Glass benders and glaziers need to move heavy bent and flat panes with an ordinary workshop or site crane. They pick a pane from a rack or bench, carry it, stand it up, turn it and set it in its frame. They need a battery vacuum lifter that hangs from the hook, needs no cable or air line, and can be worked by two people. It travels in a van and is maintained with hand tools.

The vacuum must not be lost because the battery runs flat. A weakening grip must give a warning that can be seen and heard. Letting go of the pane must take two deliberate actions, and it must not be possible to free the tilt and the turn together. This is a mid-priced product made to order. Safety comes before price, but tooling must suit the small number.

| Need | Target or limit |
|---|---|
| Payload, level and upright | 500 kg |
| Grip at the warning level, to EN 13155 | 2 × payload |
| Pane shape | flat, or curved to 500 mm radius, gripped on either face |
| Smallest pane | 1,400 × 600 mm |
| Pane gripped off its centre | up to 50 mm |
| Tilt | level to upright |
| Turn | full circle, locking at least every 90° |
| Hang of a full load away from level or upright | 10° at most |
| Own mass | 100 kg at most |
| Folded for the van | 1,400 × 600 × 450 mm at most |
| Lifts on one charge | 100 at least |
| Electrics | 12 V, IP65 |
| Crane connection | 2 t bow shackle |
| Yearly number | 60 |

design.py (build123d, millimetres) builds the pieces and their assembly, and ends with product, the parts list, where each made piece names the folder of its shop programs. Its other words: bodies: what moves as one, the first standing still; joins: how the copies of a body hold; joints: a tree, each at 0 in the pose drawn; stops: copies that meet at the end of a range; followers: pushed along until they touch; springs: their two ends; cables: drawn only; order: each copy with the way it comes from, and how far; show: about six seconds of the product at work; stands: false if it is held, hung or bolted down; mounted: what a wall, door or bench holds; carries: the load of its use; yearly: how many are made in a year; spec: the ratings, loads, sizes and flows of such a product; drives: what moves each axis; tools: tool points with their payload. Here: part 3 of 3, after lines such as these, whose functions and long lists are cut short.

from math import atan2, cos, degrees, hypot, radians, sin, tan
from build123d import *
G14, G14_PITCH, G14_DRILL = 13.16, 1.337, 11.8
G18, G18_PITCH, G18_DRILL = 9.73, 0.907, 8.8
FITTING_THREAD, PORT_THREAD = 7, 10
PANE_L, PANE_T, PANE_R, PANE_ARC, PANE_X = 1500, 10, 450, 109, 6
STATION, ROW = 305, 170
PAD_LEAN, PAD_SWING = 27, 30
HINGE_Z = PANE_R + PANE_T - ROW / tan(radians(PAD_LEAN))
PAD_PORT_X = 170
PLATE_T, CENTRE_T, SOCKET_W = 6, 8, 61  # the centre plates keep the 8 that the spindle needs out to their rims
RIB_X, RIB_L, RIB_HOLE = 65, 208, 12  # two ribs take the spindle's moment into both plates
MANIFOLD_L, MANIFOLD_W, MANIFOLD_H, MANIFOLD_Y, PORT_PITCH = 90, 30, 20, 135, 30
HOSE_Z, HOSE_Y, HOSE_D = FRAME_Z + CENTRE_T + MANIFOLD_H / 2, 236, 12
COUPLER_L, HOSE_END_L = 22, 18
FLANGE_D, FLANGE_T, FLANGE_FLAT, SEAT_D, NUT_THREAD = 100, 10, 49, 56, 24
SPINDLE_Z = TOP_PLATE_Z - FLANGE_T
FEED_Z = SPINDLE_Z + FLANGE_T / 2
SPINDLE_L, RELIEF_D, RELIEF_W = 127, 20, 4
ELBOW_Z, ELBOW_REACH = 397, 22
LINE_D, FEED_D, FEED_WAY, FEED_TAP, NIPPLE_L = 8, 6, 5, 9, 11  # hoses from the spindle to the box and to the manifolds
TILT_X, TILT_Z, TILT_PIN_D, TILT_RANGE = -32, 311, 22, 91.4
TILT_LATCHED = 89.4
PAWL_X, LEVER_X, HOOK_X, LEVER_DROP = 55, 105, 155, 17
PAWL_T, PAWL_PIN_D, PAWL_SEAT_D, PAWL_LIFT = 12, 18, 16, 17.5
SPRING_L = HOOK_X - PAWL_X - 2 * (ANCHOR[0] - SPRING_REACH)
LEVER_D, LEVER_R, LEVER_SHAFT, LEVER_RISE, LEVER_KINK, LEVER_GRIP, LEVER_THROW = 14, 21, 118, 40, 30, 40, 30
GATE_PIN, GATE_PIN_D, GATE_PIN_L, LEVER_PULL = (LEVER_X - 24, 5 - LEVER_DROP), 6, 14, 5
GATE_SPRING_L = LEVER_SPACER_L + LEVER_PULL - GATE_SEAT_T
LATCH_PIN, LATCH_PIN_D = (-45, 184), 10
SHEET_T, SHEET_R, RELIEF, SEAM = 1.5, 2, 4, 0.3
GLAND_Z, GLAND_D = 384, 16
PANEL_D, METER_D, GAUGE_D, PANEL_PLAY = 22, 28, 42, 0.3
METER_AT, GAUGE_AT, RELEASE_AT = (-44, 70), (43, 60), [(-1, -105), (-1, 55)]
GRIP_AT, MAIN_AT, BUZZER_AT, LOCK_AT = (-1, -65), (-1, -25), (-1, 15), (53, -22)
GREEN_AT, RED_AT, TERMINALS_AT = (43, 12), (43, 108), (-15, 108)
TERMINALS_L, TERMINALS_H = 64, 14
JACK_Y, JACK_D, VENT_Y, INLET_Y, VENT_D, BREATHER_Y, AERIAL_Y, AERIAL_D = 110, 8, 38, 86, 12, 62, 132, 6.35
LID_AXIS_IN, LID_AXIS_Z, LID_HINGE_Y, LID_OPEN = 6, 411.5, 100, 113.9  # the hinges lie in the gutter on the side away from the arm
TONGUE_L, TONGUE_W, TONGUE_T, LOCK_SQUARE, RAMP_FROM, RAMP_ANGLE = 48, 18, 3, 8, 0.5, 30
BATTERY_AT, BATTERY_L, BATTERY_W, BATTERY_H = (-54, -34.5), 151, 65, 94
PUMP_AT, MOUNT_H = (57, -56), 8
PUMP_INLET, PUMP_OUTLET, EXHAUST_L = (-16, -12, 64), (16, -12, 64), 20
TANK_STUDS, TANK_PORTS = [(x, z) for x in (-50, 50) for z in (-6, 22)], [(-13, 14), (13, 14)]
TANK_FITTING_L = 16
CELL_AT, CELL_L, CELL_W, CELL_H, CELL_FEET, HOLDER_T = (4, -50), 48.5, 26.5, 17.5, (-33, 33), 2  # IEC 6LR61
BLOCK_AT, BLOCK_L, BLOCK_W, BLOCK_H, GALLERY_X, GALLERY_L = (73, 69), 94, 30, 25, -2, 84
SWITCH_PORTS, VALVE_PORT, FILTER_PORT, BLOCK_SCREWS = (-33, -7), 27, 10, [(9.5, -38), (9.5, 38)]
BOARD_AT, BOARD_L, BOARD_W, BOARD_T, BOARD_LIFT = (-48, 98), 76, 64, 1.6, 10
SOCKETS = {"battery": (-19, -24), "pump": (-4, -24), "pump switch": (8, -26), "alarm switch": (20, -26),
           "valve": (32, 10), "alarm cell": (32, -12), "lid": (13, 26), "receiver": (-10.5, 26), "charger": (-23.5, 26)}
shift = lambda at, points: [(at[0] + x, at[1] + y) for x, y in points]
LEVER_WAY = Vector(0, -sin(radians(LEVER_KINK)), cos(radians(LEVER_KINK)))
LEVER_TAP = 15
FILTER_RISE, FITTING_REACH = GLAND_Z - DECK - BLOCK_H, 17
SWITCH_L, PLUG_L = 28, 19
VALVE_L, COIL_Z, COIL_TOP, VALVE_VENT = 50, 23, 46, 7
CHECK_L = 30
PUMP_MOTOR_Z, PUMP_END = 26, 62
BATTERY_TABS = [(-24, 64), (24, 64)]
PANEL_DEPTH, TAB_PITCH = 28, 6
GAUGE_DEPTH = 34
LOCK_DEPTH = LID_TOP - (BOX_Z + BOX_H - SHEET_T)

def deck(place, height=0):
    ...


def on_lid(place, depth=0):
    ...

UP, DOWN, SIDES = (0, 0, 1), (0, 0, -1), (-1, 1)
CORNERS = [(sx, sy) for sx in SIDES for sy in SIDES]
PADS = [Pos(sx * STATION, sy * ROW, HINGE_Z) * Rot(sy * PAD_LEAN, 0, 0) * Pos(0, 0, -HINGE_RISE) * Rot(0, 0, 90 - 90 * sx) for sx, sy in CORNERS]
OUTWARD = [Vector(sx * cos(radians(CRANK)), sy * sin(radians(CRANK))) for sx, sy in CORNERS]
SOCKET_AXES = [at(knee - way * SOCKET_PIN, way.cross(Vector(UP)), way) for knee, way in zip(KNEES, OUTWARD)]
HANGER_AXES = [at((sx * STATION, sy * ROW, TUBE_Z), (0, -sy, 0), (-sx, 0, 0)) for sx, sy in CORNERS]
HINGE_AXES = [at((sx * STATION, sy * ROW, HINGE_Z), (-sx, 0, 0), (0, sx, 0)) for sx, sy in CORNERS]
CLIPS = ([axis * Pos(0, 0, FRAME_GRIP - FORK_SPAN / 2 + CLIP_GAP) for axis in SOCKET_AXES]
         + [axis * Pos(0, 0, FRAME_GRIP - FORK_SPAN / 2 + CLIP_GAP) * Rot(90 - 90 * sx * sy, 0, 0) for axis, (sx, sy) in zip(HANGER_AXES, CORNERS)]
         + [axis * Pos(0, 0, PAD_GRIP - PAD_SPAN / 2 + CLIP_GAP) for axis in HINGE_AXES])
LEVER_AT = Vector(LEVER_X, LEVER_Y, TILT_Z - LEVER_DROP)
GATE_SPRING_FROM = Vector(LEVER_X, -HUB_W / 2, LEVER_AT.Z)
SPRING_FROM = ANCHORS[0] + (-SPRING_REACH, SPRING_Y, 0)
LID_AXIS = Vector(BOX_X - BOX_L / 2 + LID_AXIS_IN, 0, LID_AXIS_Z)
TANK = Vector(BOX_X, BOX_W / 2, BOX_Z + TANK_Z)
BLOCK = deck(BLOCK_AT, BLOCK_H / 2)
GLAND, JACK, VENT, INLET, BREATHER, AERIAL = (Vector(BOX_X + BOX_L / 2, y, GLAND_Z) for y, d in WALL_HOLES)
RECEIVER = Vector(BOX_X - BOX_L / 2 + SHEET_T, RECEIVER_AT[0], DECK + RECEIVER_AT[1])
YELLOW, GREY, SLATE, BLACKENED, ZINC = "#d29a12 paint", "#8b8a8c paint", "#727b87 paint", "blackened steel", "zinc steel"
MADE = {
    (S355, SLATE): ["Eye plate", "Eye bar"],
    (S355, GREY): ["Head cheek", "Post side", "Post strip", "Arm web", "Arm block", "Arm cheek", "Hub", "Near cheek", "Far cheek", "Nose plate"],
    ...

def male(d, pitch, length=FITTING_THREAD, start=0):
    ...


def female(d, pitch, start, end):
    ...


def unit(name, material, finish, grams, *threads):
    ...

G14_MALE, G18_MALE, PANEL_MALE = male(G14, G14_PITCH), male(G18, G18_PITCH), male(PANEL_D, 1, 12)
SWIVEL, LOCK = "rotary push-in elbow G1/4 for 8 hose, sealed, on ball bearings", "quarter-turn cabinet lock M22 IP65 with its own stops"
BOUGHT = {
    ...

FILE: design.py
    "Rocker pin": unit("spring pin ISO 8752 4x24", "spring steel", BLACKENED, 1.5),
    "Spring clip": {**unit("R-clip DIN 11024, 2.5 wire for a 14 pin", "spring steel", ZINC, 6), "flexible": True},
    "End cap": unit("ribbed tube insert 60 x 60", "HDPE", "black plastic", 24),
    "Ball knob": unit("ball knob DIN 319, 32 with M8 stud", "bakelite", "black plastic", 28, male(8, 1.25, LEVER_TAP - 3)),
    "Grease nipple": unit("drive-in grease nipple DIN 3405, 5", "steel", ZINC, 1),
    "Chassis spacer": unit("spacer sleeve 5.3 x 12 x 5", "steel", ZINC, 4),
    "Standoff": unit("hexagon standoff M3 x 10, male and female", "brass", "brass", 2, male(3, 0.5, 6), female(3, 0.5, BOARD_LIFT, BOARD_LIFT - 7)),
    "Swivel stem": unit(SWIVEL, "brass", "chrome", 20, G14_MALE), "Swivel elbow": unit(SWIVEL, "PBT", "black plastic", 8),
    "Feed nipple": unit("hose nipple M6 with ferrule for 6 hose", "brass", "chrome", 3, male(6, 1, 6)),
    "Feed fitting": unit("push-in fitting G1/4 for 6 hose", "brass", "chrome", 18, G14_MALE),
    "Exhaust fitting": unit("push-in fitting G1/8 for 8 hose", "brass", "chrome", 12, G18_MALE),
    "Rib grommet": unit("grommet for a 12 hole in 6 plate", "rubber EPDM", "black rubber", 1.5),
    "Gallery plug": unit("socket plug DIN 906 G1/8", "brass", "brass", 3, male(G18, G18_PITCH, 6)),
    "Hose coupler": unit("quick coupling G1/4 for 12 hose", "brass", ZINC, 60, G14_MALE),
    "Spare coupler": unit("self-closing quick coupling socket G1/4", "brass", ZINC, 60, G14_MALE),
    "Hose end": unit("swivel hose tail G1/4 with ferrule for 12 hose", "brass", "dark grey paint", 18, G14_MALE),
    "Pad screen": unit("screw-in port screen G1/4", "stainless steel 304", "stainless steel", 5, G14_MALE),
    "Gland": unit("cable gland M16 x 1.5 for 8, IP68", "PA6", "grey plastic", 9, male(GLAND_D, 1.5, 8)),
    "Gland nut": unit("gland lock nut M16 x 1.5", "PA6", "grey plastic", 1, female(GLAND_D, 1.5, 0, 4)),
    "Silencer": unit("bulkhead silencer with sintered filter, M12 x 1.5 for 8 hose", "PA6", "black plastic", 3, male(VENT_D, 1.5, 8)),
    "Breather": unit("membrane breather M12 x 1.5 for the battery's gas, IP67", "PA6", "black plastic", 3, male(VENT_D, 1.5, 8)),
    "Aerial": unit("stub aerial 433 MHz on a sealed SMA bulkhead", "brass", "black plastic", 6, male(AERIAL_D, 0.706, 8)),
    "Aerial nut": unit("SMA bulkhead nut 1/4-36", "brass", "brass", 0.4, female(AERIAL_D, 0.706, 0, 2)),
    "Socket cap": unit("sealing plug for a 5.5 socket", "rubber EPDM", "black rubber", 0.4),
    "Vent nut": unit("gland lock nut M12 x 1.5", "PA6", "black plastic", 1, female(VENT_D, 1.5, 0, 4)),
    "Filter": unit("vacuum filter with water trap, G1/4 and elbow for 8 hose", "PC", "light grey plastic", 40, G14_MALE),
    "Gauge elbow": unit("push-in elbow G1/8 for 4 hose", "brass", "chrome", 12, G18_MALE),
    "Vacuum switch": unit("adjustable vacuum switch G1/4, changeover 12 V 2 A", "brass", "brass", 60, G14_MALE),
    "Switch plug": unit("keyed housing with three 4.8 receptacles", "PA6", "white plastic", 3),
    "Release valve": unit("bistable 3/2 solenoid vacuum valve G1/4, two pulse coils 12 V 8 W", "aluminium", "black plastic", 240, G14_MALE),
    "Reserve": unit("vacuum reservoir 1.25 L with four M5 studs and two G1/4 ports", "aluminium", "aluminium", 620,
                    *[{"male": is_male, "d": d, "pitch": pitch, "from": [x, 0, z], "to": [x, y, z]}
                      for places, is_male, d, pitch, y in ((TANK_STUDS, True, 5, 0.8, -10), (TANK_PORTS, False, G14, G14_PITCH, 9)) for x, z in places]),
    "Reserve fitting": unit("push-in fitting G1/4 for 8 hose", "brass", "chrome", 18, G14_MALE),
    "Check valve": unit("check valve G1/8 for 8 hose", "brass", "chrome", 30, G18_MALE),
    "Pump": unit("two-stage diaphragm vacuum pump 12 V 48 W, 28 L/min, 96 kPa", "aluminium", "dark grey paint", 1400,
                 *[{"male": False, "d": G18, "pitch": G18_PITCH, "from": p, "to": Vector(p) - (0, PORT_THREAD, 0)} for p in (PUMP_INLET, PUMP_OUTLET)]),
    "Pump mount": unit("anti-vibration bobbin 10 x 8 with two M4 studs", "steel", "black rubber", 4, male(4, 0.7, 6), male(4, 0.7, -8, MOUNT_H)),
    "Battery": unit("sealed lead-acid battery 12 V 9 Ah, 151 x 65 x 94", "ABS", "black plastic", 2650),
    "Alarm cell": unit("alkaline cell 9 V 6LR61", "steel", "black plastic", 46),
    "Cell holder": unit("clip holder for a 6LR61, with contacts and lead", "PP", "black plastic", 9),
    "Main switch": unit("flush key switch 22 mm IP65, key free in both positions, 12 V 5 A", "stainless steel 304", "stainless steel", 40, PANEL_MALE),
    "Grip button": unit("green momentary push button 22 mm IP65, 12 V 5 A", "PA6", "green plastic", 18, PANEL_MALE),
    "Release button": unit("momentary push button 22 mm IP65, 12 V 5 A", "stainless steel 304", "stainless steel", 30, PANEL_MALE),
    "Buzzer": unit("panel buzzer 22 mm IP65, 6 to 12 V 0.3 W", "PA6", "grey plastic", 15, PANEL_MALE),
    "Green lamp": unit("green LED pilot lamp 22 mm IP65, 12 V 0.2 W", "PC", "green plastic", 14, PANEL_MALE),
    "Red lamp": unit("red LED pilot lamp 22 mm IP65, 6 to 12 V 0.2 W", "PC", "red plastic", 14, PANEL_MALE),
    "Panel nut": unit("panel nut M22 x 1", "brass", "chrome", 4, female(PANEL_D, 1, 0, 3)),
    "Voltmeter": unit("round panel voltmeter 12 V 0.2 W, IP65", "PA6", "black plastic", 25, male(METER_D, 1.5, 12)),

    "Voltmeter nut": unit("panel nut M28 x 1.5", "PA6", "black plastic", 2, female(METER_D, 1.5, 0, 5)),
    "Gauge": unit("panel vacuum gauge 40, 0 to -100 kPa, elbow for 4 hose", "stainless steel 304", "stainless steel", 80, male(GAUGE_D, 1.5, 12)),
    "Gauge nut": unit("panel nut M42 x 1.5", "PA6", "black plastic", 4, female(GAUGE_D, 1.5, 0, 7)),
    "Lock housing": unit(LOCK, "zinc", "chrome", 38, PANEL_MALE),
    "Lock spindle": unit(LOCK, "zinc", "chrome", 20, female(6, 1, 0.3 - LOCK_DEPTH - TONGUE_T, 11 - LOCK_DEPTH)),
    "Terminal strip": unit("spring terminal strip, 10 double ways, with adhesive foot", "PA6", "grey plastic", 16),
    "Receiver": unit("coded 433 MHz receiver, three relay channels with 1 s key delay, 12 V 0.2 W, adhesive foot, sold with its handset", "ABS", "black plastic", 22),
    "Pane": {"bought": "bent glass pane 1500 x 870 x 10", "material": "glass", "finish": "#2f86ff clear glass", "prop": True},
}


def each(name, *numbers):
    """Copies by their numbers; a range stands for all of its numbers."""
    return [f"{name}-{n}" for item in numbers for n in (item if isinstance(item, range) else [item])]


def first(name, count):
    return each(name, range(1, count + 1))


def share(name, k, count):
    """The k-th run of count copies."""
    return each(name, range(k * count + 1, (k + 1) * count + 1))


def one(*names):
    return [f"{name}-1" for name in names]


def joined(these, those, how):
    return [[a, b, how] for a in these for b in those]


def put(names, way=None, travel=0):
    return {"put": names, **({"from": way, "travel": travel} if way else {})}


def group(name, *steps):
    return {"group": name, "steps": list(steps)}


def axis_of(place):
    return Plane(place).z_dir


LEFT, RIGHT, NEAR, FAR = (-1, 0, 0), (1, 0, 0), (0, -1, 0), (0, 1, 0)
PAD_NAMES = [f"{'near' if sy < 0 else 'far'} {'left' if sx < 0 else 'right'} pad" for sx, sy in CORNERS]
PANEL_UNITS = one("Main switch", "Grip button", "Buzzer") + first("Release button", 2) + one("Green lamp", "Red lamp", "Voltmeter")

# The swivel elbow stays with the base because its short hose is gripped in the gland
bodies = {
    "arm": one("Eye plate", "Eye bar", "Arm web", "Latch pin") + first("Bar washer", 4)
    + [c for n in ("Bar bolt", "Bar nut", "Head cheek", "Post side", "Post strip", "Arm block", "Arm cheek", "Latch clip", "Tilt bush") for c in first(n, 2)],
    "base": one("Hub", "Lower bearing cup", "Upper bearing cup", "Grease nipple", "Near cheek", "Far cheek", "Tail bar", "Nose plate", "Tilt pin", "Set screw", "Stop pin", "Gate pin",
                "Latch spring", "Gate spring", "Swivel elbow", "Shelf", "Box", "Box end", "Far box end", "Gland", "Gland nut",
                "Charge socket", "Socket nut", "Socket cap", "Breather", "Aerial", "Aerial nut", "Receiver", "Chassis", "Battery", "Battery strap", "Battery cushion", "Pump",
                "Cell holder", "Alarm cell", "Check valve", "Exhaust fitting", "Reserve", "Sensor block", "Release valve", "Filter", "Gauge elbow", "Control board") + first("Vent nut", 3)
    + [c for n in ("Collar", "Collar pin", "Pawl pin", "Spacer pin", "Shelf bolt", "Box lug", "Hinge pin", "Silencer", "Reserve fitting", "Block screw", "Vacuum switch", "Switch plug") for c in first(n, 2)]
    + [c for n in ("Tilt shim", "Pawl spacer", "Reserve nut", "Chassis spacer", "Chassis screw", "Deck screw", "Pump mount", "Pump nut", "Standoff", "Board screw") for c in first(n, 4)],
    "frame": one("Top plate", "Bottom plate", "Spindle", "Index disc", "Lower shield", "Lower bearing cone", "Upper bearing cone", "Upper shield", "Thrust washer", "Tab washer",
                 "Spindle nut", "Swivel stem")
    + [c for n in ("Centre rib", "Rib grommet", "Feed nipple", "Feed fitting", "Handle", "Cross beam", "Manifold", "Gallery plug", "Spare coupler") for c in first(n, 2)]
    + [c for n in ("Frame stub", "Frame tube", "Pad pin", "Friction washer", "Disc spring", "Manifold screw", "Hose coupler") for c in first(n, 4)]
    + [c for n in ("Flange screw", "Socket wall", "Hanger", "Pad lug", "End cap", "Frame pin") for c in first(n, 8)] + first("Pin shim", 12) + first("Spring clip", 12),
    **{name: [f"{n}-{k + 1}" for n in ("Pad plate", "Pad seal", "Pad mat", "Pad screen", "Hose end")] + share("Pad bracket", k, 2) + share("Pad washer", k, 4) + share("Pad bolt", k, 4)
       for k, name in enumerate(PAD_NAMES)},
    "lever": one("Lever", "Rocker", "Stop fork", "Lever spacer", "Ball knob") + first("Rocker pin", 2),
    "index pawl": ["Index pawl-1", "Spring anchor-1"],
    "tilt hook": ["Tilt hook-1", "Spring anchor-2"],
    "lid": one("Lid", "Lid gasket", "Lock housing", "Voltmeter nut", "Gauge", "Gauge nut", "Terminal strip") + PANEL_UNITS + first("Lid lug", 2) + first("Panel nut", 8),
    "lock": one("Lock spindle", "Lock tongue", "Tongue bolt"),
    "pane": one("Pane"),
}

# The tail bar's weld goes right through: its groove is filled flush with the bar, a 10 fillet backs it, and 3 fillets return round both ends.
# Screws in tapped holes take threadlocker; pipe threads, the reserve's pad and the four chassis screws take sealant
# The bar bolts are shear pins, and their lock nuts are only snug.
# The pad brackets are pushed up to the friction washer and disc springs before their bolts are tightened.
joins = [
    ["Eye plate-1", "Eye bar-1", "weld"],
    *joined(first("Post side", 2), first("Post strip", 2) + one("Arm web"), "weld"),
    *joined(first("Arm cheek", 2), one("Arm web"), "weld"),
    *joined(first("Latch clip", 2), one("Latch pin"), "snap"),
    *[[f"{a}-{n}", f"{b}-{n}", how] for n in (1, 2) for a, b, how in (
        ("Head cheek", "Post side", "weld"), ("Arm block", "Post side", "weld"), ("Arm block", "Arm cheek", "weld"), ("Tilt bush", "Arm cheek", "press"),
        ("Collar pin", "Collar", "press"), ("Spacer pin", "Pawl pin", "press"), ("Hinge pin", "Box lug", "press"), ("Switch plug", "Vacuum switch", "press"))],
    *joined(first("Collar pin", 2), one("Tilt pin"), "press"),
    *joined(one("Near cheek", "Far cheek"), one("Hub", "Tail bar", "Nose plate"), "weld"),
    ["Tail bar-1", "Hub-1", "weld"],
    *joined(one("Lower bearing cup", "Upper bearing cup", "Grease nipple"), one("Hub"), "press"), ["Lower bearing cone-1", "Spindle-1", "press"],
    *joined(first("Pawl pin", 2), one("Near cheek"), "press"), ["Spacer pin-1", "Pawl spacer-3", "press"], ["Spacer pin-2", "Pawl spacer-4", "press"],
    ["Spring anchor-1", "Index pawl-1", "press"], ["Spring anchor-2", "Tilt hook-1", "press"], *joined(one("Stop pin", "Gate pin"), one("Far cheek"), "press"),
    *joined(each("Rocker pin", 1), one("Rocker", "Lever"), "press"), *joined(each("Rocker pin", 2), one("Stop fork", "Lever"), "press"),
    *joined(first("Socket wall", 8) + first("Centre rib", 2), one("Bottom plate", "Top plate"), "weld"),
    *joined(first("Handle", 2), one("Top plate"), "weld"),
    *[[f"{a}-{n}", f"{b}-{n}", how] for n in (1, 2, 3, 4) for a, b, how in (
        ("Frame stub", "Frame tube", "weld"), ("End cap", "Frame tube", "press"), ("Pad seal", "Pad plate", "glue"), ("Pad mat", "Pad plate", "glue"))],
    *[j for k in (0, 1) for j in joined(share("Hanger", k, 4) + share("Pad lug", k, 4), share("Cross beam", k, 1), "weld") + joined(share("End cap", k + 2, 2), share("Cross beam", k, 1), "press")],
    *joined(one("Box end", "Far box end") + first("Box lug", 2), one("Box"), "weld"), *joined(first("Lid lug", 2), one("Lid"), "weld"),
    *joined(one("Lid gasket", "Terminal strip"), one("Lid"), "glue"),
    ["Socket cap-1", "Charge socket-1", "press"], ["Receiver-1", "Box-1", "glue"], ["Battery cushion-1", "Battery strap-1", "glue"], ["Alarm cell-1", "Cell holder-1", "clamp"],
    *[[clip, pin, "clamp"] for clip, pin in zip(first("Spring clip", 12), first("Frame pin", 8) + first("Pad pin", 4))],  # one leg through the pin, one sprung round it
]

PANE_DROP = 150
joints = [
    {"name": "tilt", "type": "hinge", "on": "arm", "moves": "base", "at": [TILT_X, 0, TILT_Z], "axis": NEAR, "range": [0, TILT_RANGE],
     "after": {"lever.slide": -LEVER_PULL, "lever.turn": -LEVER_THROW}, "holds_by": ["Tilt hook-1", "Latch pin-1"]},
    {"name": "rotation", "type": "hinge", "on": "base", "moves": "frame", "at": [0, 0, TILT_Z], "axis": UP,
     "after": {"lever.turn": LEVER_THROW}, "holds_by": ["Index pawl-1", "Index disc-1"]},
    *[{"name": name, "type": "hinge", "on": "frame", "moves": name, "at": [sx * STATION, sy * ROW, HINGE_Z], "axis": [sy, 0, 0],
       "range": [-PAD_SWING - PAD_LEAN, PAD_SWING - PAD_LEAN], "after": {"pane": PANE_DROP}, "holds_by": [f"Friction washer-{k + 1}", f"Pad bracket-{2 * k + 2}"]}
      for k, (name, (sx, sy)) in enumerate(zip(PAD_NAMES, CORNERS))],
    {"name": "lever", "type": "turn-slide", "on": "base", "moves": "lever", "at": [LEVER_X, 0, LEVER_AT.Z], "axis": FAR,
     "range": {"slide": [-LEVER_PULL, 0], "turn": [-LEVER_THROW, LEVER_THROW]}, "after": {"lever.slide": -LEVER_PULL},
     "holds_by": "hand"},  # let go, the latch spring centres it through pawl and hook
    {"name": "index pawl", "type": "hinge", "on": "base", "moves": "index pawl", "at": [PAWL_X, 0, TILT_Z], "axis": NEAR, "range": [0, PAWL_LIFT]},
    {"name": "tilt hook", "type": "hinge", "on": "base", "moves": "tilt hook", "at": [HOOK_X, 0, TILT_Z], "axis": FAR, "range": [0, PAWL_LIFT]},
    {"name": "lid", "type": "hinge", "on": "base", "moves": "lid", "at": LID_AXIS, "axis": NEAR, "range": [0, LID_OPEN], "after": {"lock": 90}, "holds_by": "hand"},
    {"name": "lock", "type": "hinge", "on": "lid", "moves": "lock", "at": on_lid(LOCK_AT), "axis": DOWN, "range": [0, 90]},
    {"name": "pane", "type": "slide", "on": "frame", "moves": "pane", "at": [0, 0, PANE_T], "axis": DOWN, "range": [0, PANE_DROP],
     "loose": True},  # vacuum holds it on the four pads until they are vented
]

stops = [
    {"joint": "tilt", "at": 0, "between": ["Tail bar-1", "Arm cheek-1"]},
    {"joint": "tilt", "at": TILT_RANGE, "between": ["Nose plate-1", "Arm cheek-1"]},
    *[{"joint": name, "at": s * PAD_SWING - PAD_LEAN, "between": [f"Pad plate-{k + 1}", f"Pad lug-{2 * k + 1}"]} for k, name in enumerate(PAD_NAMES) for s in SIDES],
    {"joint": "index pawl", "at": 0, "between": ["Index pawl-1", "Index disc-1"]},
    {"joint": "tilt hook", "at": 0, "between": ["Tilt hook-1", "Nose plate-1"]},
    *[{"joint": "lever.turn", "at": s * LEVER_THROW, "between": ["Stop fork-1", "Stop pin-1"]} for s in SIDES],
    {"joint": "lever.slide", "at": 0, "between": ["Stop fork-1", "Far cheek-1"]},
    {"joint": "lever.slide", "at": -LEVER_PULL, "between": ["Lever spacer-1", "Near cheek-1"]},
    {"joint": "lid", "at": LID_OPEN, "between": ["Lid-1", "Box-1"]},
]


def run(d, finish, *points):
    return {"d": d, "finish": finish, "through": [[body, Vector(point), Vector(way).normalized()] for body, point, way in points]}


def pad_hose(k):
    (sx, sy), pad = CORNERS[k], PADS[k]
    x = STATION + PAD_PORT_X
    return run(HOSE_D, "dark grey rubber",
               ("frame", (sx * PORT_PITCH, sy * (MANIFOLD_Y + MANIFOLD_W / 2 + COUPLER_L), HOSE_Z), (0, sy, 0)),
               ("frame", (sx * 90, sy * HOSE_Y, HOSE_Z), (sx, 0, 0)),
               ("frame", (sx * STATION, sy * HOSE_Y, HOSE_Z), (sx, 0, 0)),
               ("frame", (sx * (x - 45), sy * (HOSE_Y - 16), HOSE_Z), (sx, -sy * 0.4, 0)),
               (PAD_NAMES[k], (sx * x, sy * (ROW + 6), HOSE_Z - 36), (0, -sy * 0.5, -1)),
               (PAD_NAMES[k], (pad * Pos(PAD_PORT_X, 0, HOSE_END_L)).position, -axis_of(pad)))


def feed_hose(s):
    """From the spindle's flange, out over a rib and back through it, to a manifold."""
    out, turn = RIB_X + PLATE_T + 4, (FEED_Z - HOSE_Z) / 2
    return run(FEED_D, "black plastic",
               ("frame", (s * (FLANGE_FLAT + NIPPLE_L), 0, FEED_Z), (s, 0, 0)), ("frame", (s * out, 0, FEED_Z), (s, 0, 0)),
               ("frame", (s * (out + turn), 0, HOSE_Z + turn), DOWN),
               ("frame", (s * out, 0, HOSE_Z), (-s, 0, 0)), ("frame", (s * (RIB_X - 4), 0, HOSE_Z), (-s, 0, 0)),
               ("frame", (0, s * (MANIFOLD_Y - MANIFOLD_W / 2 - HOSE_END_L), HOSE_Z), (0, s, 0)))


def socket(name, offset=0):
    """The end of a cable in its keyed plug on the board."""
    x, y = shift(BOARD_AT, [SOCKETS[name]])[0]
    return "base", deck((x + offset, y), BOARD_LIFT + BOARD_T), DOWN


def tank_port(k):
    x, z = TANK_PORTS[k]
    return "base", TANK + (x, -TANK_FITTING_L, z), FAR


def switch_plug(k):
    return "base", BLOCK + (5 - BLOCK_W / 2 - SWITCH_L - PLUG_L, SWITCH_PORTS[k], 0), LEFT


def panel_lead(place, lane, way):
    """From a panel unit's tabs, down a lane under the lid, to its way on the terminal strip."""
    (x, y), low = place, PANEL_DEPTH + 5
    return run(3, "black rubber", ("lid", on_lid(place, PANEL_DEPTH), (lane - x, 0, -3)), ("lid", on_lid((lane, y + 16), low), FAR),
               ("lid", on_lid((way, TERMINALS_AT[1] - 14), low), FAR), ("lid", on_lid((way, TERMINALS_AT[1]), TERMINALS_H + SHEET_T), UP))


# Main rail: 12 V from the 9 Ah battery, through the board's 10 A fuse and the key switch. Standby rail: that or the 9 V cell on J9, 50 mA, for the alarm alone.
#   Release valve, two coils of 0.7 A, 4 x AWG 22 to J4: it keeps its state without current, and the latching relay K1 on the same pulses keeps it too.
#   Grip: the green button, or the receiver's first channel. Pads and reserve are joined, and K1 arms pump and alarm.
#   Release: two actions. One button (or the second channel) gives the coil its plus, the other (or the third channel) its minus.
#   The reserve is shut off, the pads take air from outside the box, and pump and alarm stay off until the next grip.
#   Pump, 4 A: driver Q1, gated by K1 and vacuum switch 1 on J5 (off at 82 kPa, on at 78); 2 x AWG 16 to J3. The check valve holds the vacuum.
#   Alarm: vacuum switch 2 on J6 lights the green lamp, or under 75 kPa red lamp and buzzer. Q2 sounds them too while a pane is gripped
#   and the main rail is under 10.8 V: flat battery, blown fuse, or key off.
#   Receiver: five cores to J8, with a coaxial lead to the aerial. Charge socket: J2, through a diode.
#   Key switch, buttons, lamps, buzzer and voltmeter: a ten-core loom from J7 to the terminal strip under the lid.
cables = [
    *[pad_hose(k) for k in range(4)],
    *[feed_hose(s) for s in SIDES],
    run(LINE_D, "black rubber", ("base", (-ELBOW_REACH, 0, ELBOW_Z), LEFT), ("base", GLAND + (25, 0, 0), LEFT), ("base", GLAND - (8, 0, 0), LEFT),
        ("base", BLOCK + (GALLERY_X, -40, BLOCK_H / 2 + FILTER_RISE), FAR), ("base", BLOCK + (GALLERY_X, FILTER_PORT - FITTING_REACH, BLOCK_H / 2 + FILTER_RISE), FAR)),
    run(LINE_D, "blue plastic", ("base", BLOCK + (-BLOCK_W / 2 - VALVE_L, VALVE_PORT, FITTING_REACH), UP), tank_port(1)),
    run(LINE_D, "blue plastic", ("base", deck(PUMP_AT, MOUNT_H) + PUMP_INLET + (0, CHECK_L, 0), FAR), ("base", deck((16, 12), 60), (-1, 1.2, -0.3)),
        ("base", deck((-10, 70), 54), FAR), tank_port(0)),
    run(LINE_D, "black rubber", ("base", deck(PUMP_AT, MOUNT_H) + PUMP_OUTLET + (0, EXHAUST_L, 0), FAR), ("base", deck((73, -14), 73), FAR),
        ("base", deck((75, 14), 80), FAR), ("base", VENT - (8, 0, 0), RIGHT)),
    run(LINE_D, "black rubber", ("base", BLOCK + (FITTING_REACH - BLOCK_W / 2 - COIL_Z, VALVE_PORT, COIL_TOP + VALVE_VENT), RIGHT),
        ("base", deck((70, 95), 66), RIGHT), ("base", INLET - (8, 0, 0), RIGHT)),
    # The gauge's hose and the lid's loom each leave the lid beside its hinge, in a loop that pays out as it opens.
    run(4, "blue plastic", ("base", BLOCK + (GALLERY_X - 12, BLOCK_L / 2 + 8, 0), LEFT), ("base", deck((42, 128), 30), UP), ("base", deck((24, 134), 68), LEFT),
        ("base", deck((-28, 132), 70), LEFT), ("base", deck((-62, 132), 46), LEFT), ("base", deck((-84, 130), 66), UP),
        ("lid", on_lid((-85, 110), 22), NEAR), ("lid", on_lid((-66, 92), 36), RIGHT), ("lid", on_lid((0, 76), GAUGE_DEPTH + 5), (1, -0.3, 0)),
        ("lid", on_lid(GAUGE_AT, GAUGE_DEPTH) - (12, 0, 0), RIGHT)),
    *[run(3, colour, ("base", deck(tab, BATTERY_H + 5), FAR), ("base", deck((tab[0], 50), 80), DOWN), socket("battery", offset))
      for colour, tab, offset in zip(("red rubber", "black rubber"), shift(BATTERY_AT, BATTERY_TABS), (-2, 2))],
    *[run(3, colour, ("base", deck((44 - offset, PUMP_AT[1] + PUMP_END), 40), FAR), ("base", deck((44 - offset, 55), 40), FAR),
          ("base", deck((25, 73 - offset), 40), LEFT), ("base", deck((-30, 73 - offset), 40), LEFT), socket("pump", offset))
      for colour, offset in (("red rubber", -2), ("black rubber", 2))],
    run(3, "grey rubber", switch_plug(0), ("base", deck((2, 46), 26), (-0.5, 1, 1)), ("base", deck((-24, 64), 34), LEFT), socket("pump switch")),
    run(3, "grey rubber", switch_plug(1), ("base", deck((-2, 66), 24), (-0.5, 0.2, 1)), ("base", deck((-16, 70), 32), LEFT), socket("alarm switch")),
    *[run(1.5, colour, ("base", deck(CELL_AT, CELL_H / 2) + (8 + offset, CELL_L / 2 + HOLDER_T, 0), FAR), ("base", deck((offset - 12, 30), 14), FAR),
          ("base", deck((offset - 9, 56), 42), FAR), ("base", deck((offset - 11, 76), 45), FAR), socket("alarm cell", offset))
      for colour, offset in (("red rubber", -1), ("black rubber", 1))],
    run(4, "grey rubber", ("base", BLOCK + (-BLOCK_W / 2 - COIL_Z, VALVE_PORT + 14, 24), FAR), ("base", deck((16, 123), 36), LEFT), socket("valve")),
    run(3, "grey rubber", ("base", JACK - (13, 0, 0), LEFT), ("base", deck((72, 130), 56), (-1, 1, -1)), ("base", deck((40, 137), 38), LEFT),
        ("base", deck((-56, 137), 38), LEFT), socket("charger")),
    run(4, "grey rubber", ("base", RECEIVER + (7, 20, 0), FAR), ("base", deck((-78, 121), 48), (1, 0.2, -0.5)), socket("receiver")),
    run(6, "grey rubber", ("lid", on_lid(TERMINALS_AT, 9) - (TERMINALS_L / 2, 0, 0), LEFT), ("lid", on_lid((-72, 108), 30), DOWN),
        ("base", deck((-72, 88), 57), NEAR), ("base", deck((-53, 70), 56), RIGHT), ("base", deck((-35, 90), 55), FAR), socket("lid")),
    run(2, "black rubber", ("base", AERIAL - (8, 0, 0), LEFT), ("base", deck((88, 138), 70), (-1, 1, 0)), ("base", deck((60, 144), 70), LEFT),
        ("base", deck((-76, 144), 68), LEFT), ("base", RECEIVER + (7, 20, 9), NEAR)),
    *[panel_lead(place, lane, way) for place, lane, way in ((RELEASE_AT[0], -15, -20), (GRIP_AT, -11.5, -13), (RELEASE_AT[1], -2, -6), (BUZZER_AT, 10, 0),
                                                            (MAIN_AT, 14, 5), (GREEN_AT, 20, 10))],
    run(3, "black rubber", ("lid", on_lid(METER_AT, PANEL_DEPTH), FAR), ("lid", on_lid((-40, TERMINALS_AT[1]), TERMINALS_H + SHEET_T), UP)),
    run(3, "black rubber", ("lid", on_lid(RED_AT, PANEL_DEPTH), LEFT), ("lid", on_lid((14, TERMINALS_AT[1]), TERMINALS_H + SHEET_T), (-1, 0, 1))),
]

order = [
    put(one("Bottom plate")), put(first("Socket wall", 8) + first("Centre rib", 2), UP, 20), put(one("Top plate"), UP, 20), put(first("Handle", 2), UP, 20),
    group("spindle", put(one("Spindle")), put(each("Feed nipple", 1), LEFT, 20), put(each("Feed nipple", 2), RIGHT, 20)),
    put(["@spindle"], DOWN, 200), put(one("Index disc"), UP, 120), put(first("Flange screw", 8), DOWN, 100),
    put(one("Lower shield"), UP, 110), put(one("Lower bearing cone"), UP, 110), put(each("Rib grommet", 1), LEFT, 140), put(each("Rib grommet", 2), RIGHT, 140),
    *[step for k, ((sx, sy), way) in enumerate(zip(CORNERS, OUTWARD)) for step in (
        group(f"frame arm {k + 1}", put(share("Frame stub", k, 1)), put(share("Frame tube", k, 1), (sx, 0, 0), 40), put(share("End cap", k, 1), (sx, 0, 0), 30)),
        put([f"@frame arm {k + 1}"], way, 130),
        put(share("Frame pin", k, 1), -axis_of(SOCKET_AXES[k]), 90), put(share("Pin shim", k, 1), axis_of(SOCKET_AXES[k]), 20),
        put(share("Spring clip", k, 1), -Plane(CLIPS[k]).x_dir, 42))],
    *[step for k, s in enumerate(SIDES) for step in (
        group(f"manifold {k + 1}", put(share("Manifold", k, 1)), put(share("Gallery plug", k, 1), (-s, 0, 0), 15),
              put(share("Hose coupler", k, 2) + share("Spare coupler", k, 1), (0, s, 0), 15), put(share("Feed fitting", k, 1), (0, -s, 0), 15)),
        put([f"@manifold {k + 1}"], (0, s, 0), 100), put(share("Manifold screw", k, 2), DOWN, 25),
        group(f"cross beam {k + 1}", put(share("Cross beam", k, 1)), put(share("Pad lug", k, 4), DOWN, 50), put(share("Hanger", k, 4), UP, 50),
              put(each("End cap", 2 * k + 5), NEAR, 30), put(each("End cap", 2 * k + 6), FAR, 30)),
        put([f"@cross beam {k + 1}"], DOWN, 80))],
    *[step for k, pad in enumerate(PADS) for step in (
        put(share("Frame pin", k + 4, 1), -axis_of(HANGER_AXES[k]), 90), put(share("Pin shim", k + 4, 1), axis_of(HANGER_AXES[k]), 20),
        put(share("Spring clip", k + 4, 1), -Plane(CLIPS[k + 4]).x_dir, 42),
        group(PAD_NAMES[k], put(share("Pad plate", k, 1)), put(share("Pad screen", k, 1), -axis_of(pad), 20),
              put(share("Pad mat", k, 1), -axis_of(pad), 20), put(share("Pad seal", k, 1), -axis_of(pad), 30),
              put(share("Pad bracket", k, 2) + share("Hose end", k, 1), axis_of(pad), 20),
              put(share("Pad washer", k, 4), axis_of(pad), 20), put(share("Pad bolt", k, 4), axis_of(pad), 30)),
        put([f"@{PAD_NAMES[k]}"], -axis_of(pad), 100),
        put(share("Friction washer", k, 1) + share("Disc spring", k, 1), (0, -CORNERS[k][1], 0), 70),
        put(share("Pad pin", k, 1), -axis_of(HINGE_AXES[k]), 110), put(share("Pin shim", k + 8, 1), axis_of(HINGE_AXES[k]), 20),
        put(share("Spring clip", k + 8, 1), -Plane(CLIPS[k + 8]).x_dir, 42))],
    group("tilt base", put(one("Hub")), put(one("Near cheek"), NEAR, 20), put(one("Far cheek"), FAR, 20), put(one("Tail bar"), LEFT, 20), put(one("Nose plate"), UP, 40),
          put(one("Lower bearing cup"), DOWN, 30), put(one("Upper bearing cup"), UP, 30), put(one("Grease nipple"), FAR, 20),
          group("index pawl", put(one("Index pawl")), put(each("Spring anchor", 1), FAR, 20)), put(["@index pawl"], UP, 90),
          group("tilt hook", put(one("Tilt hook")), put(each("Spring anchor", 2), FAR, 20)), put(["@tilt hook"], DOWN, 110),
          put(first("Pawl spacer", 4), DOWN, 50), put(first("Pawl pin", 2), FAR, 110), put(first("Spacer pin", 2), DOWN, 40), put(one("Latch spring"), UP, 40),
          group("gate spring", put(one("Lever spacer")), put(one("Gate spring"), NEAR, 40)), put(["@gate spring"], DOWN, 40),
          put(one("Rocker", "Stop fork"), DOWN, 40), put(one("Lever"), NEAR, 120), put(first("Rocker pin", 2), DOWN, 40),
          put(one("Stop pin", "Gate pin"), FAR, 50), put(one("Ball knob"), LEVER_WAY, 20)),
    put(["@tilt base"], UP, 120), put(one("Upper bearing cone"), UP, 60), put(one("Upper shield"), UP, 50), put(one("Thrust washer"), UP, 50),
    put(one("Tab washer"), UP, 50), put(one("Spindle nut"), UP, 50), put(one("Swivel stem", "Swivel elbow"), UP, 20),
    put(one("Shelf"), UP, 30), put(first("Shelf bolt", 2), UP, 30),
    group("box", put(one("Box")), put(one("Box end"), NEAR, 30), put(one("Far box end"), FAR, 30), put(first("Box lug", 2), UP, 20),
          put(one("Gland", "Charge socket", "Breather", "Aerial") + first("Silencer", 2), RIGHT, 20),
          {"put": one("Gland nut", "Socket nut", "Aerial nut") + first("Vent nut", 3), "path": [[-20, 0, 0], [0, -10, 0], [0, 0, 60]]}, put(one("Receiver", "Socket cap"), RIGHT, 20),
          put(one("Reserve"), FAR, 20), {"put": first("Reserve nut", 4) + first("Reserve fitting", 2), "path": [[0, -30, 0], [0, 0, 90]]}),
    put(["@box"], LEFT, 250), put(first("Chassis spacer", 4), UP, 120),
    group("chassis", put(one("Chassis")), put(first("Pump mount", 4) + first("Standoff", 4), UP, 20),
          group("pump", put(one("Pump")), put(one("Check valve", "Exhaust fitting"), FAR, 20)), put(["@pump"], UP, 20), put(first("Pump nut", 4), UP, 80),
          group("sensor block", put(one("Sensor block")), put(one("Release valve"), LEFT, 20), put(first("Vacuum switch", 2), LEFT, 20),
                put(one("Filter"), UP, 20), put(one("Gauge elbow"), FAR, 20)),
          put(["@sensor block"], UP, 90), put(first("Block screw", 2), UP, 90), put(one("Cell holder", "Battery", "Control board"), UP, 90),
          group("battery strap", put(one("Battery strap")), put(one("Battery cushion"), DOWN, 110)), put(["@battery strap"], UP, 110),
          put(first("Deck screw", 4) + first("Board screw", 4), UP, 110), put(one("Alarm cell"), UP, 110), put(first("Switch plug", 2), LEFT, 10)),
    put(["@chassis"], UP, 130), put(first("Chassis screw", 4), UP, 130),
    group("lid", put(one("Lid")), put(first("Lid lug", 2), DOWN, 20), put(one("Lid gasket", "Terminal strip"), DOWN, 30),
          put(PANEL_UNITS + one("Gauge"), UP, 50), put(one("Lock housing", "Lock spindle"), UP, 40),
          put(first("Panel nut", 8) + one("Voltmeter nut", "Gauge nut"), DOWN, 50), put(one("Lock tongue"), DOWN, 20), put(one("Tongue bolt"), DOWN, 20)),
    {"put": ["@lid"], "turn": {"at": on_lid((LOCK_AT[0] + TONGUE_L - 6, 0), LOCK_DEPTH), "axis": FAR, "angle": 6}, "path": [[-10, 0, 0], [0, 0, 60]]},
    *[{"put": share("Hinge pin", k, 1), "path": [[0, -s * 15, 0], [0, 0, -6], [-20, 0, 0]]} for k, s in enumerate(SIDES)],  # pressed in with the lid open
    group("lifting arm", put(each("Post side", 1)), put(first("Post strip", 2), FAR, 20), put(each("Post side", 2), FAR, 20), put(one("Arm web"), RIGHT, 20),
          put(each("Arm block", 1), NEAR, 40), put(each("Arm block", 2), FAR, 40), put(["Head cheek-1", "Arm cheek-1"], NEAR, 20), put(["Head cheek-2", "Arm cheek-2"], FAR, 20),
          put(each("Tilt bush", 1), FAR, 30), put(each("Tilt bush", 2), NEAR, 30), put(one("Latch pin"), NEAR, 160), put(first("Latch clip", 2), LEFT, 30)),
    put(["@lifting arm"], UP, 130), put(first("Tilt shim", 2), UP, 60), put(one("Tilt pin"), NEAR, 180), put(one("Set screw"), UP, 30),
    put(each("Tilt shim", 3), NEAR, 20), put(each("Tilt shim", 4), FAR, 20), put(each("Collar", 1), NEAR, 20), put(each("Collar", 2), FAR, 20), put(first("Collar pin", 2), UP, 50),
    group("eye", put(one("Eye bar")), put(one("Eye plate"), RIGHT, 20)), put(["@eye"], RIGHT, 140),
    put(first("Bar washer", 2), NEAR, 20), put(first("Bar bolt", 2), NEAR, 100), put(each("Bar washer", 3, 4), FAR, 40), put(first("Bar nut", 2), FAR, 40),
    put(one("Pane"), DOWN, 200),
]

PAYLOAD_KG = 500
product = {
    "name": "Vacuum lifter for bent glass, 500 kg",
    "yearly": 60,  # made to order; an estimate
    "pieces": {**{name: {"folder": name.lower().replace(" ", "_"), "material": material, "finish": finish} for (material, finish), names in MADE.items() for name in names}, **BOUGHT},
    "bodies": bodies, "joins": joins, "joints": joints, "stops": stops,
    "followers": [{"joint": "index pawl", "between": ["Index pawl-1", "Rocker-1"], "toward": -1}, {"joint": "tilt hook", "between": ["Tilt hook-1", "Rocker-1"], "toward": -1}],
    "springs": [{"copy": "Latch spring-1", "from": ["index pawl", SPRING_FROM], "to": ["tilt hook", SPRING_FROM + (SPRING_L, 0, 0)]},
                {"copy": "Gate spring-1", "from": ["base", GATE_SPRING_FROM], "to": ["lever", GATE_SPRING_FROM + (0, GATE_SPRING_L, 0)]}],
    "cables": cables,
    "order": order,
    "show": [{"move": {"pane": PANE_DROP}, "seconds": 0.4},
             *[{"move": {name: angle for name in PAD_NAMES}, "seconds": 0.5} for angle in (-2 * PAD_LEAN, 0)], {"move": {"pane": 0}, "seconds": 0.5},
             {"move": {"lever.turn": LEVER_THROW}, "seconds": 0.2}, {"move": {"rotation": 270}, "seconds": 1.4},
             {"move": {"lever.slide": -LEVER_PULL}, "seconds": 0.1}, {"move": {"lever.turn": -LEVER_THROW}, "seconds": 0.3}, {"move": {"tilt": TILT_LATCHED}, "seconds": 1.2},
             {"move": {"lever.turn": LEVER_THROW}, "seconds": 0.3}, {"move": {"lever.slide": 0}, "seconds": 0.1},
             *[{"move": {"rotation": angle}, "seconds": 0.4} for angle in (290, 270)], {"move": {"lever.turn": 0}, "seconds": 0.2}],
    "drives": [],  # every axis is moved by hand
    "tools": [{"on": "Bottom plate-1", "at": [0, 0, PANE_T], "payload_kg": PAYLOAD_KG}],  # the four pads share the load
    "carries": [{"on": first("Pad plate", 4), "newtons": PAYLOAD_KG * 9.81}],
    "stands": False, "mounted": ["Eye plate-1"],  # the eye hangs on a crane's shackle and is free to swing
    "spec": {"grams": 91000, "volts": 12, "watts": 58, "ip": 65,
             "loads": [{"joint": "rotation", "newton_metres": 245}, {"joint": "lever.turn", "newtons": 250},
                       {"on": "Latch pin-1", "newtons": 8300, "way": RIGHT, "at": [TILT_X + LATCH_PIN[0], 0, TILT_Z + LATCH_PIN[1]]}],
             "flows": [{"of": "air", "bar": -0.8, "in": [SEAT_D / 2, 0, FEED_Z], "out": [0, 0, SPINDLE_Z + SPINDLE_L - PORT_THREAD], "bore": 4}]},
}
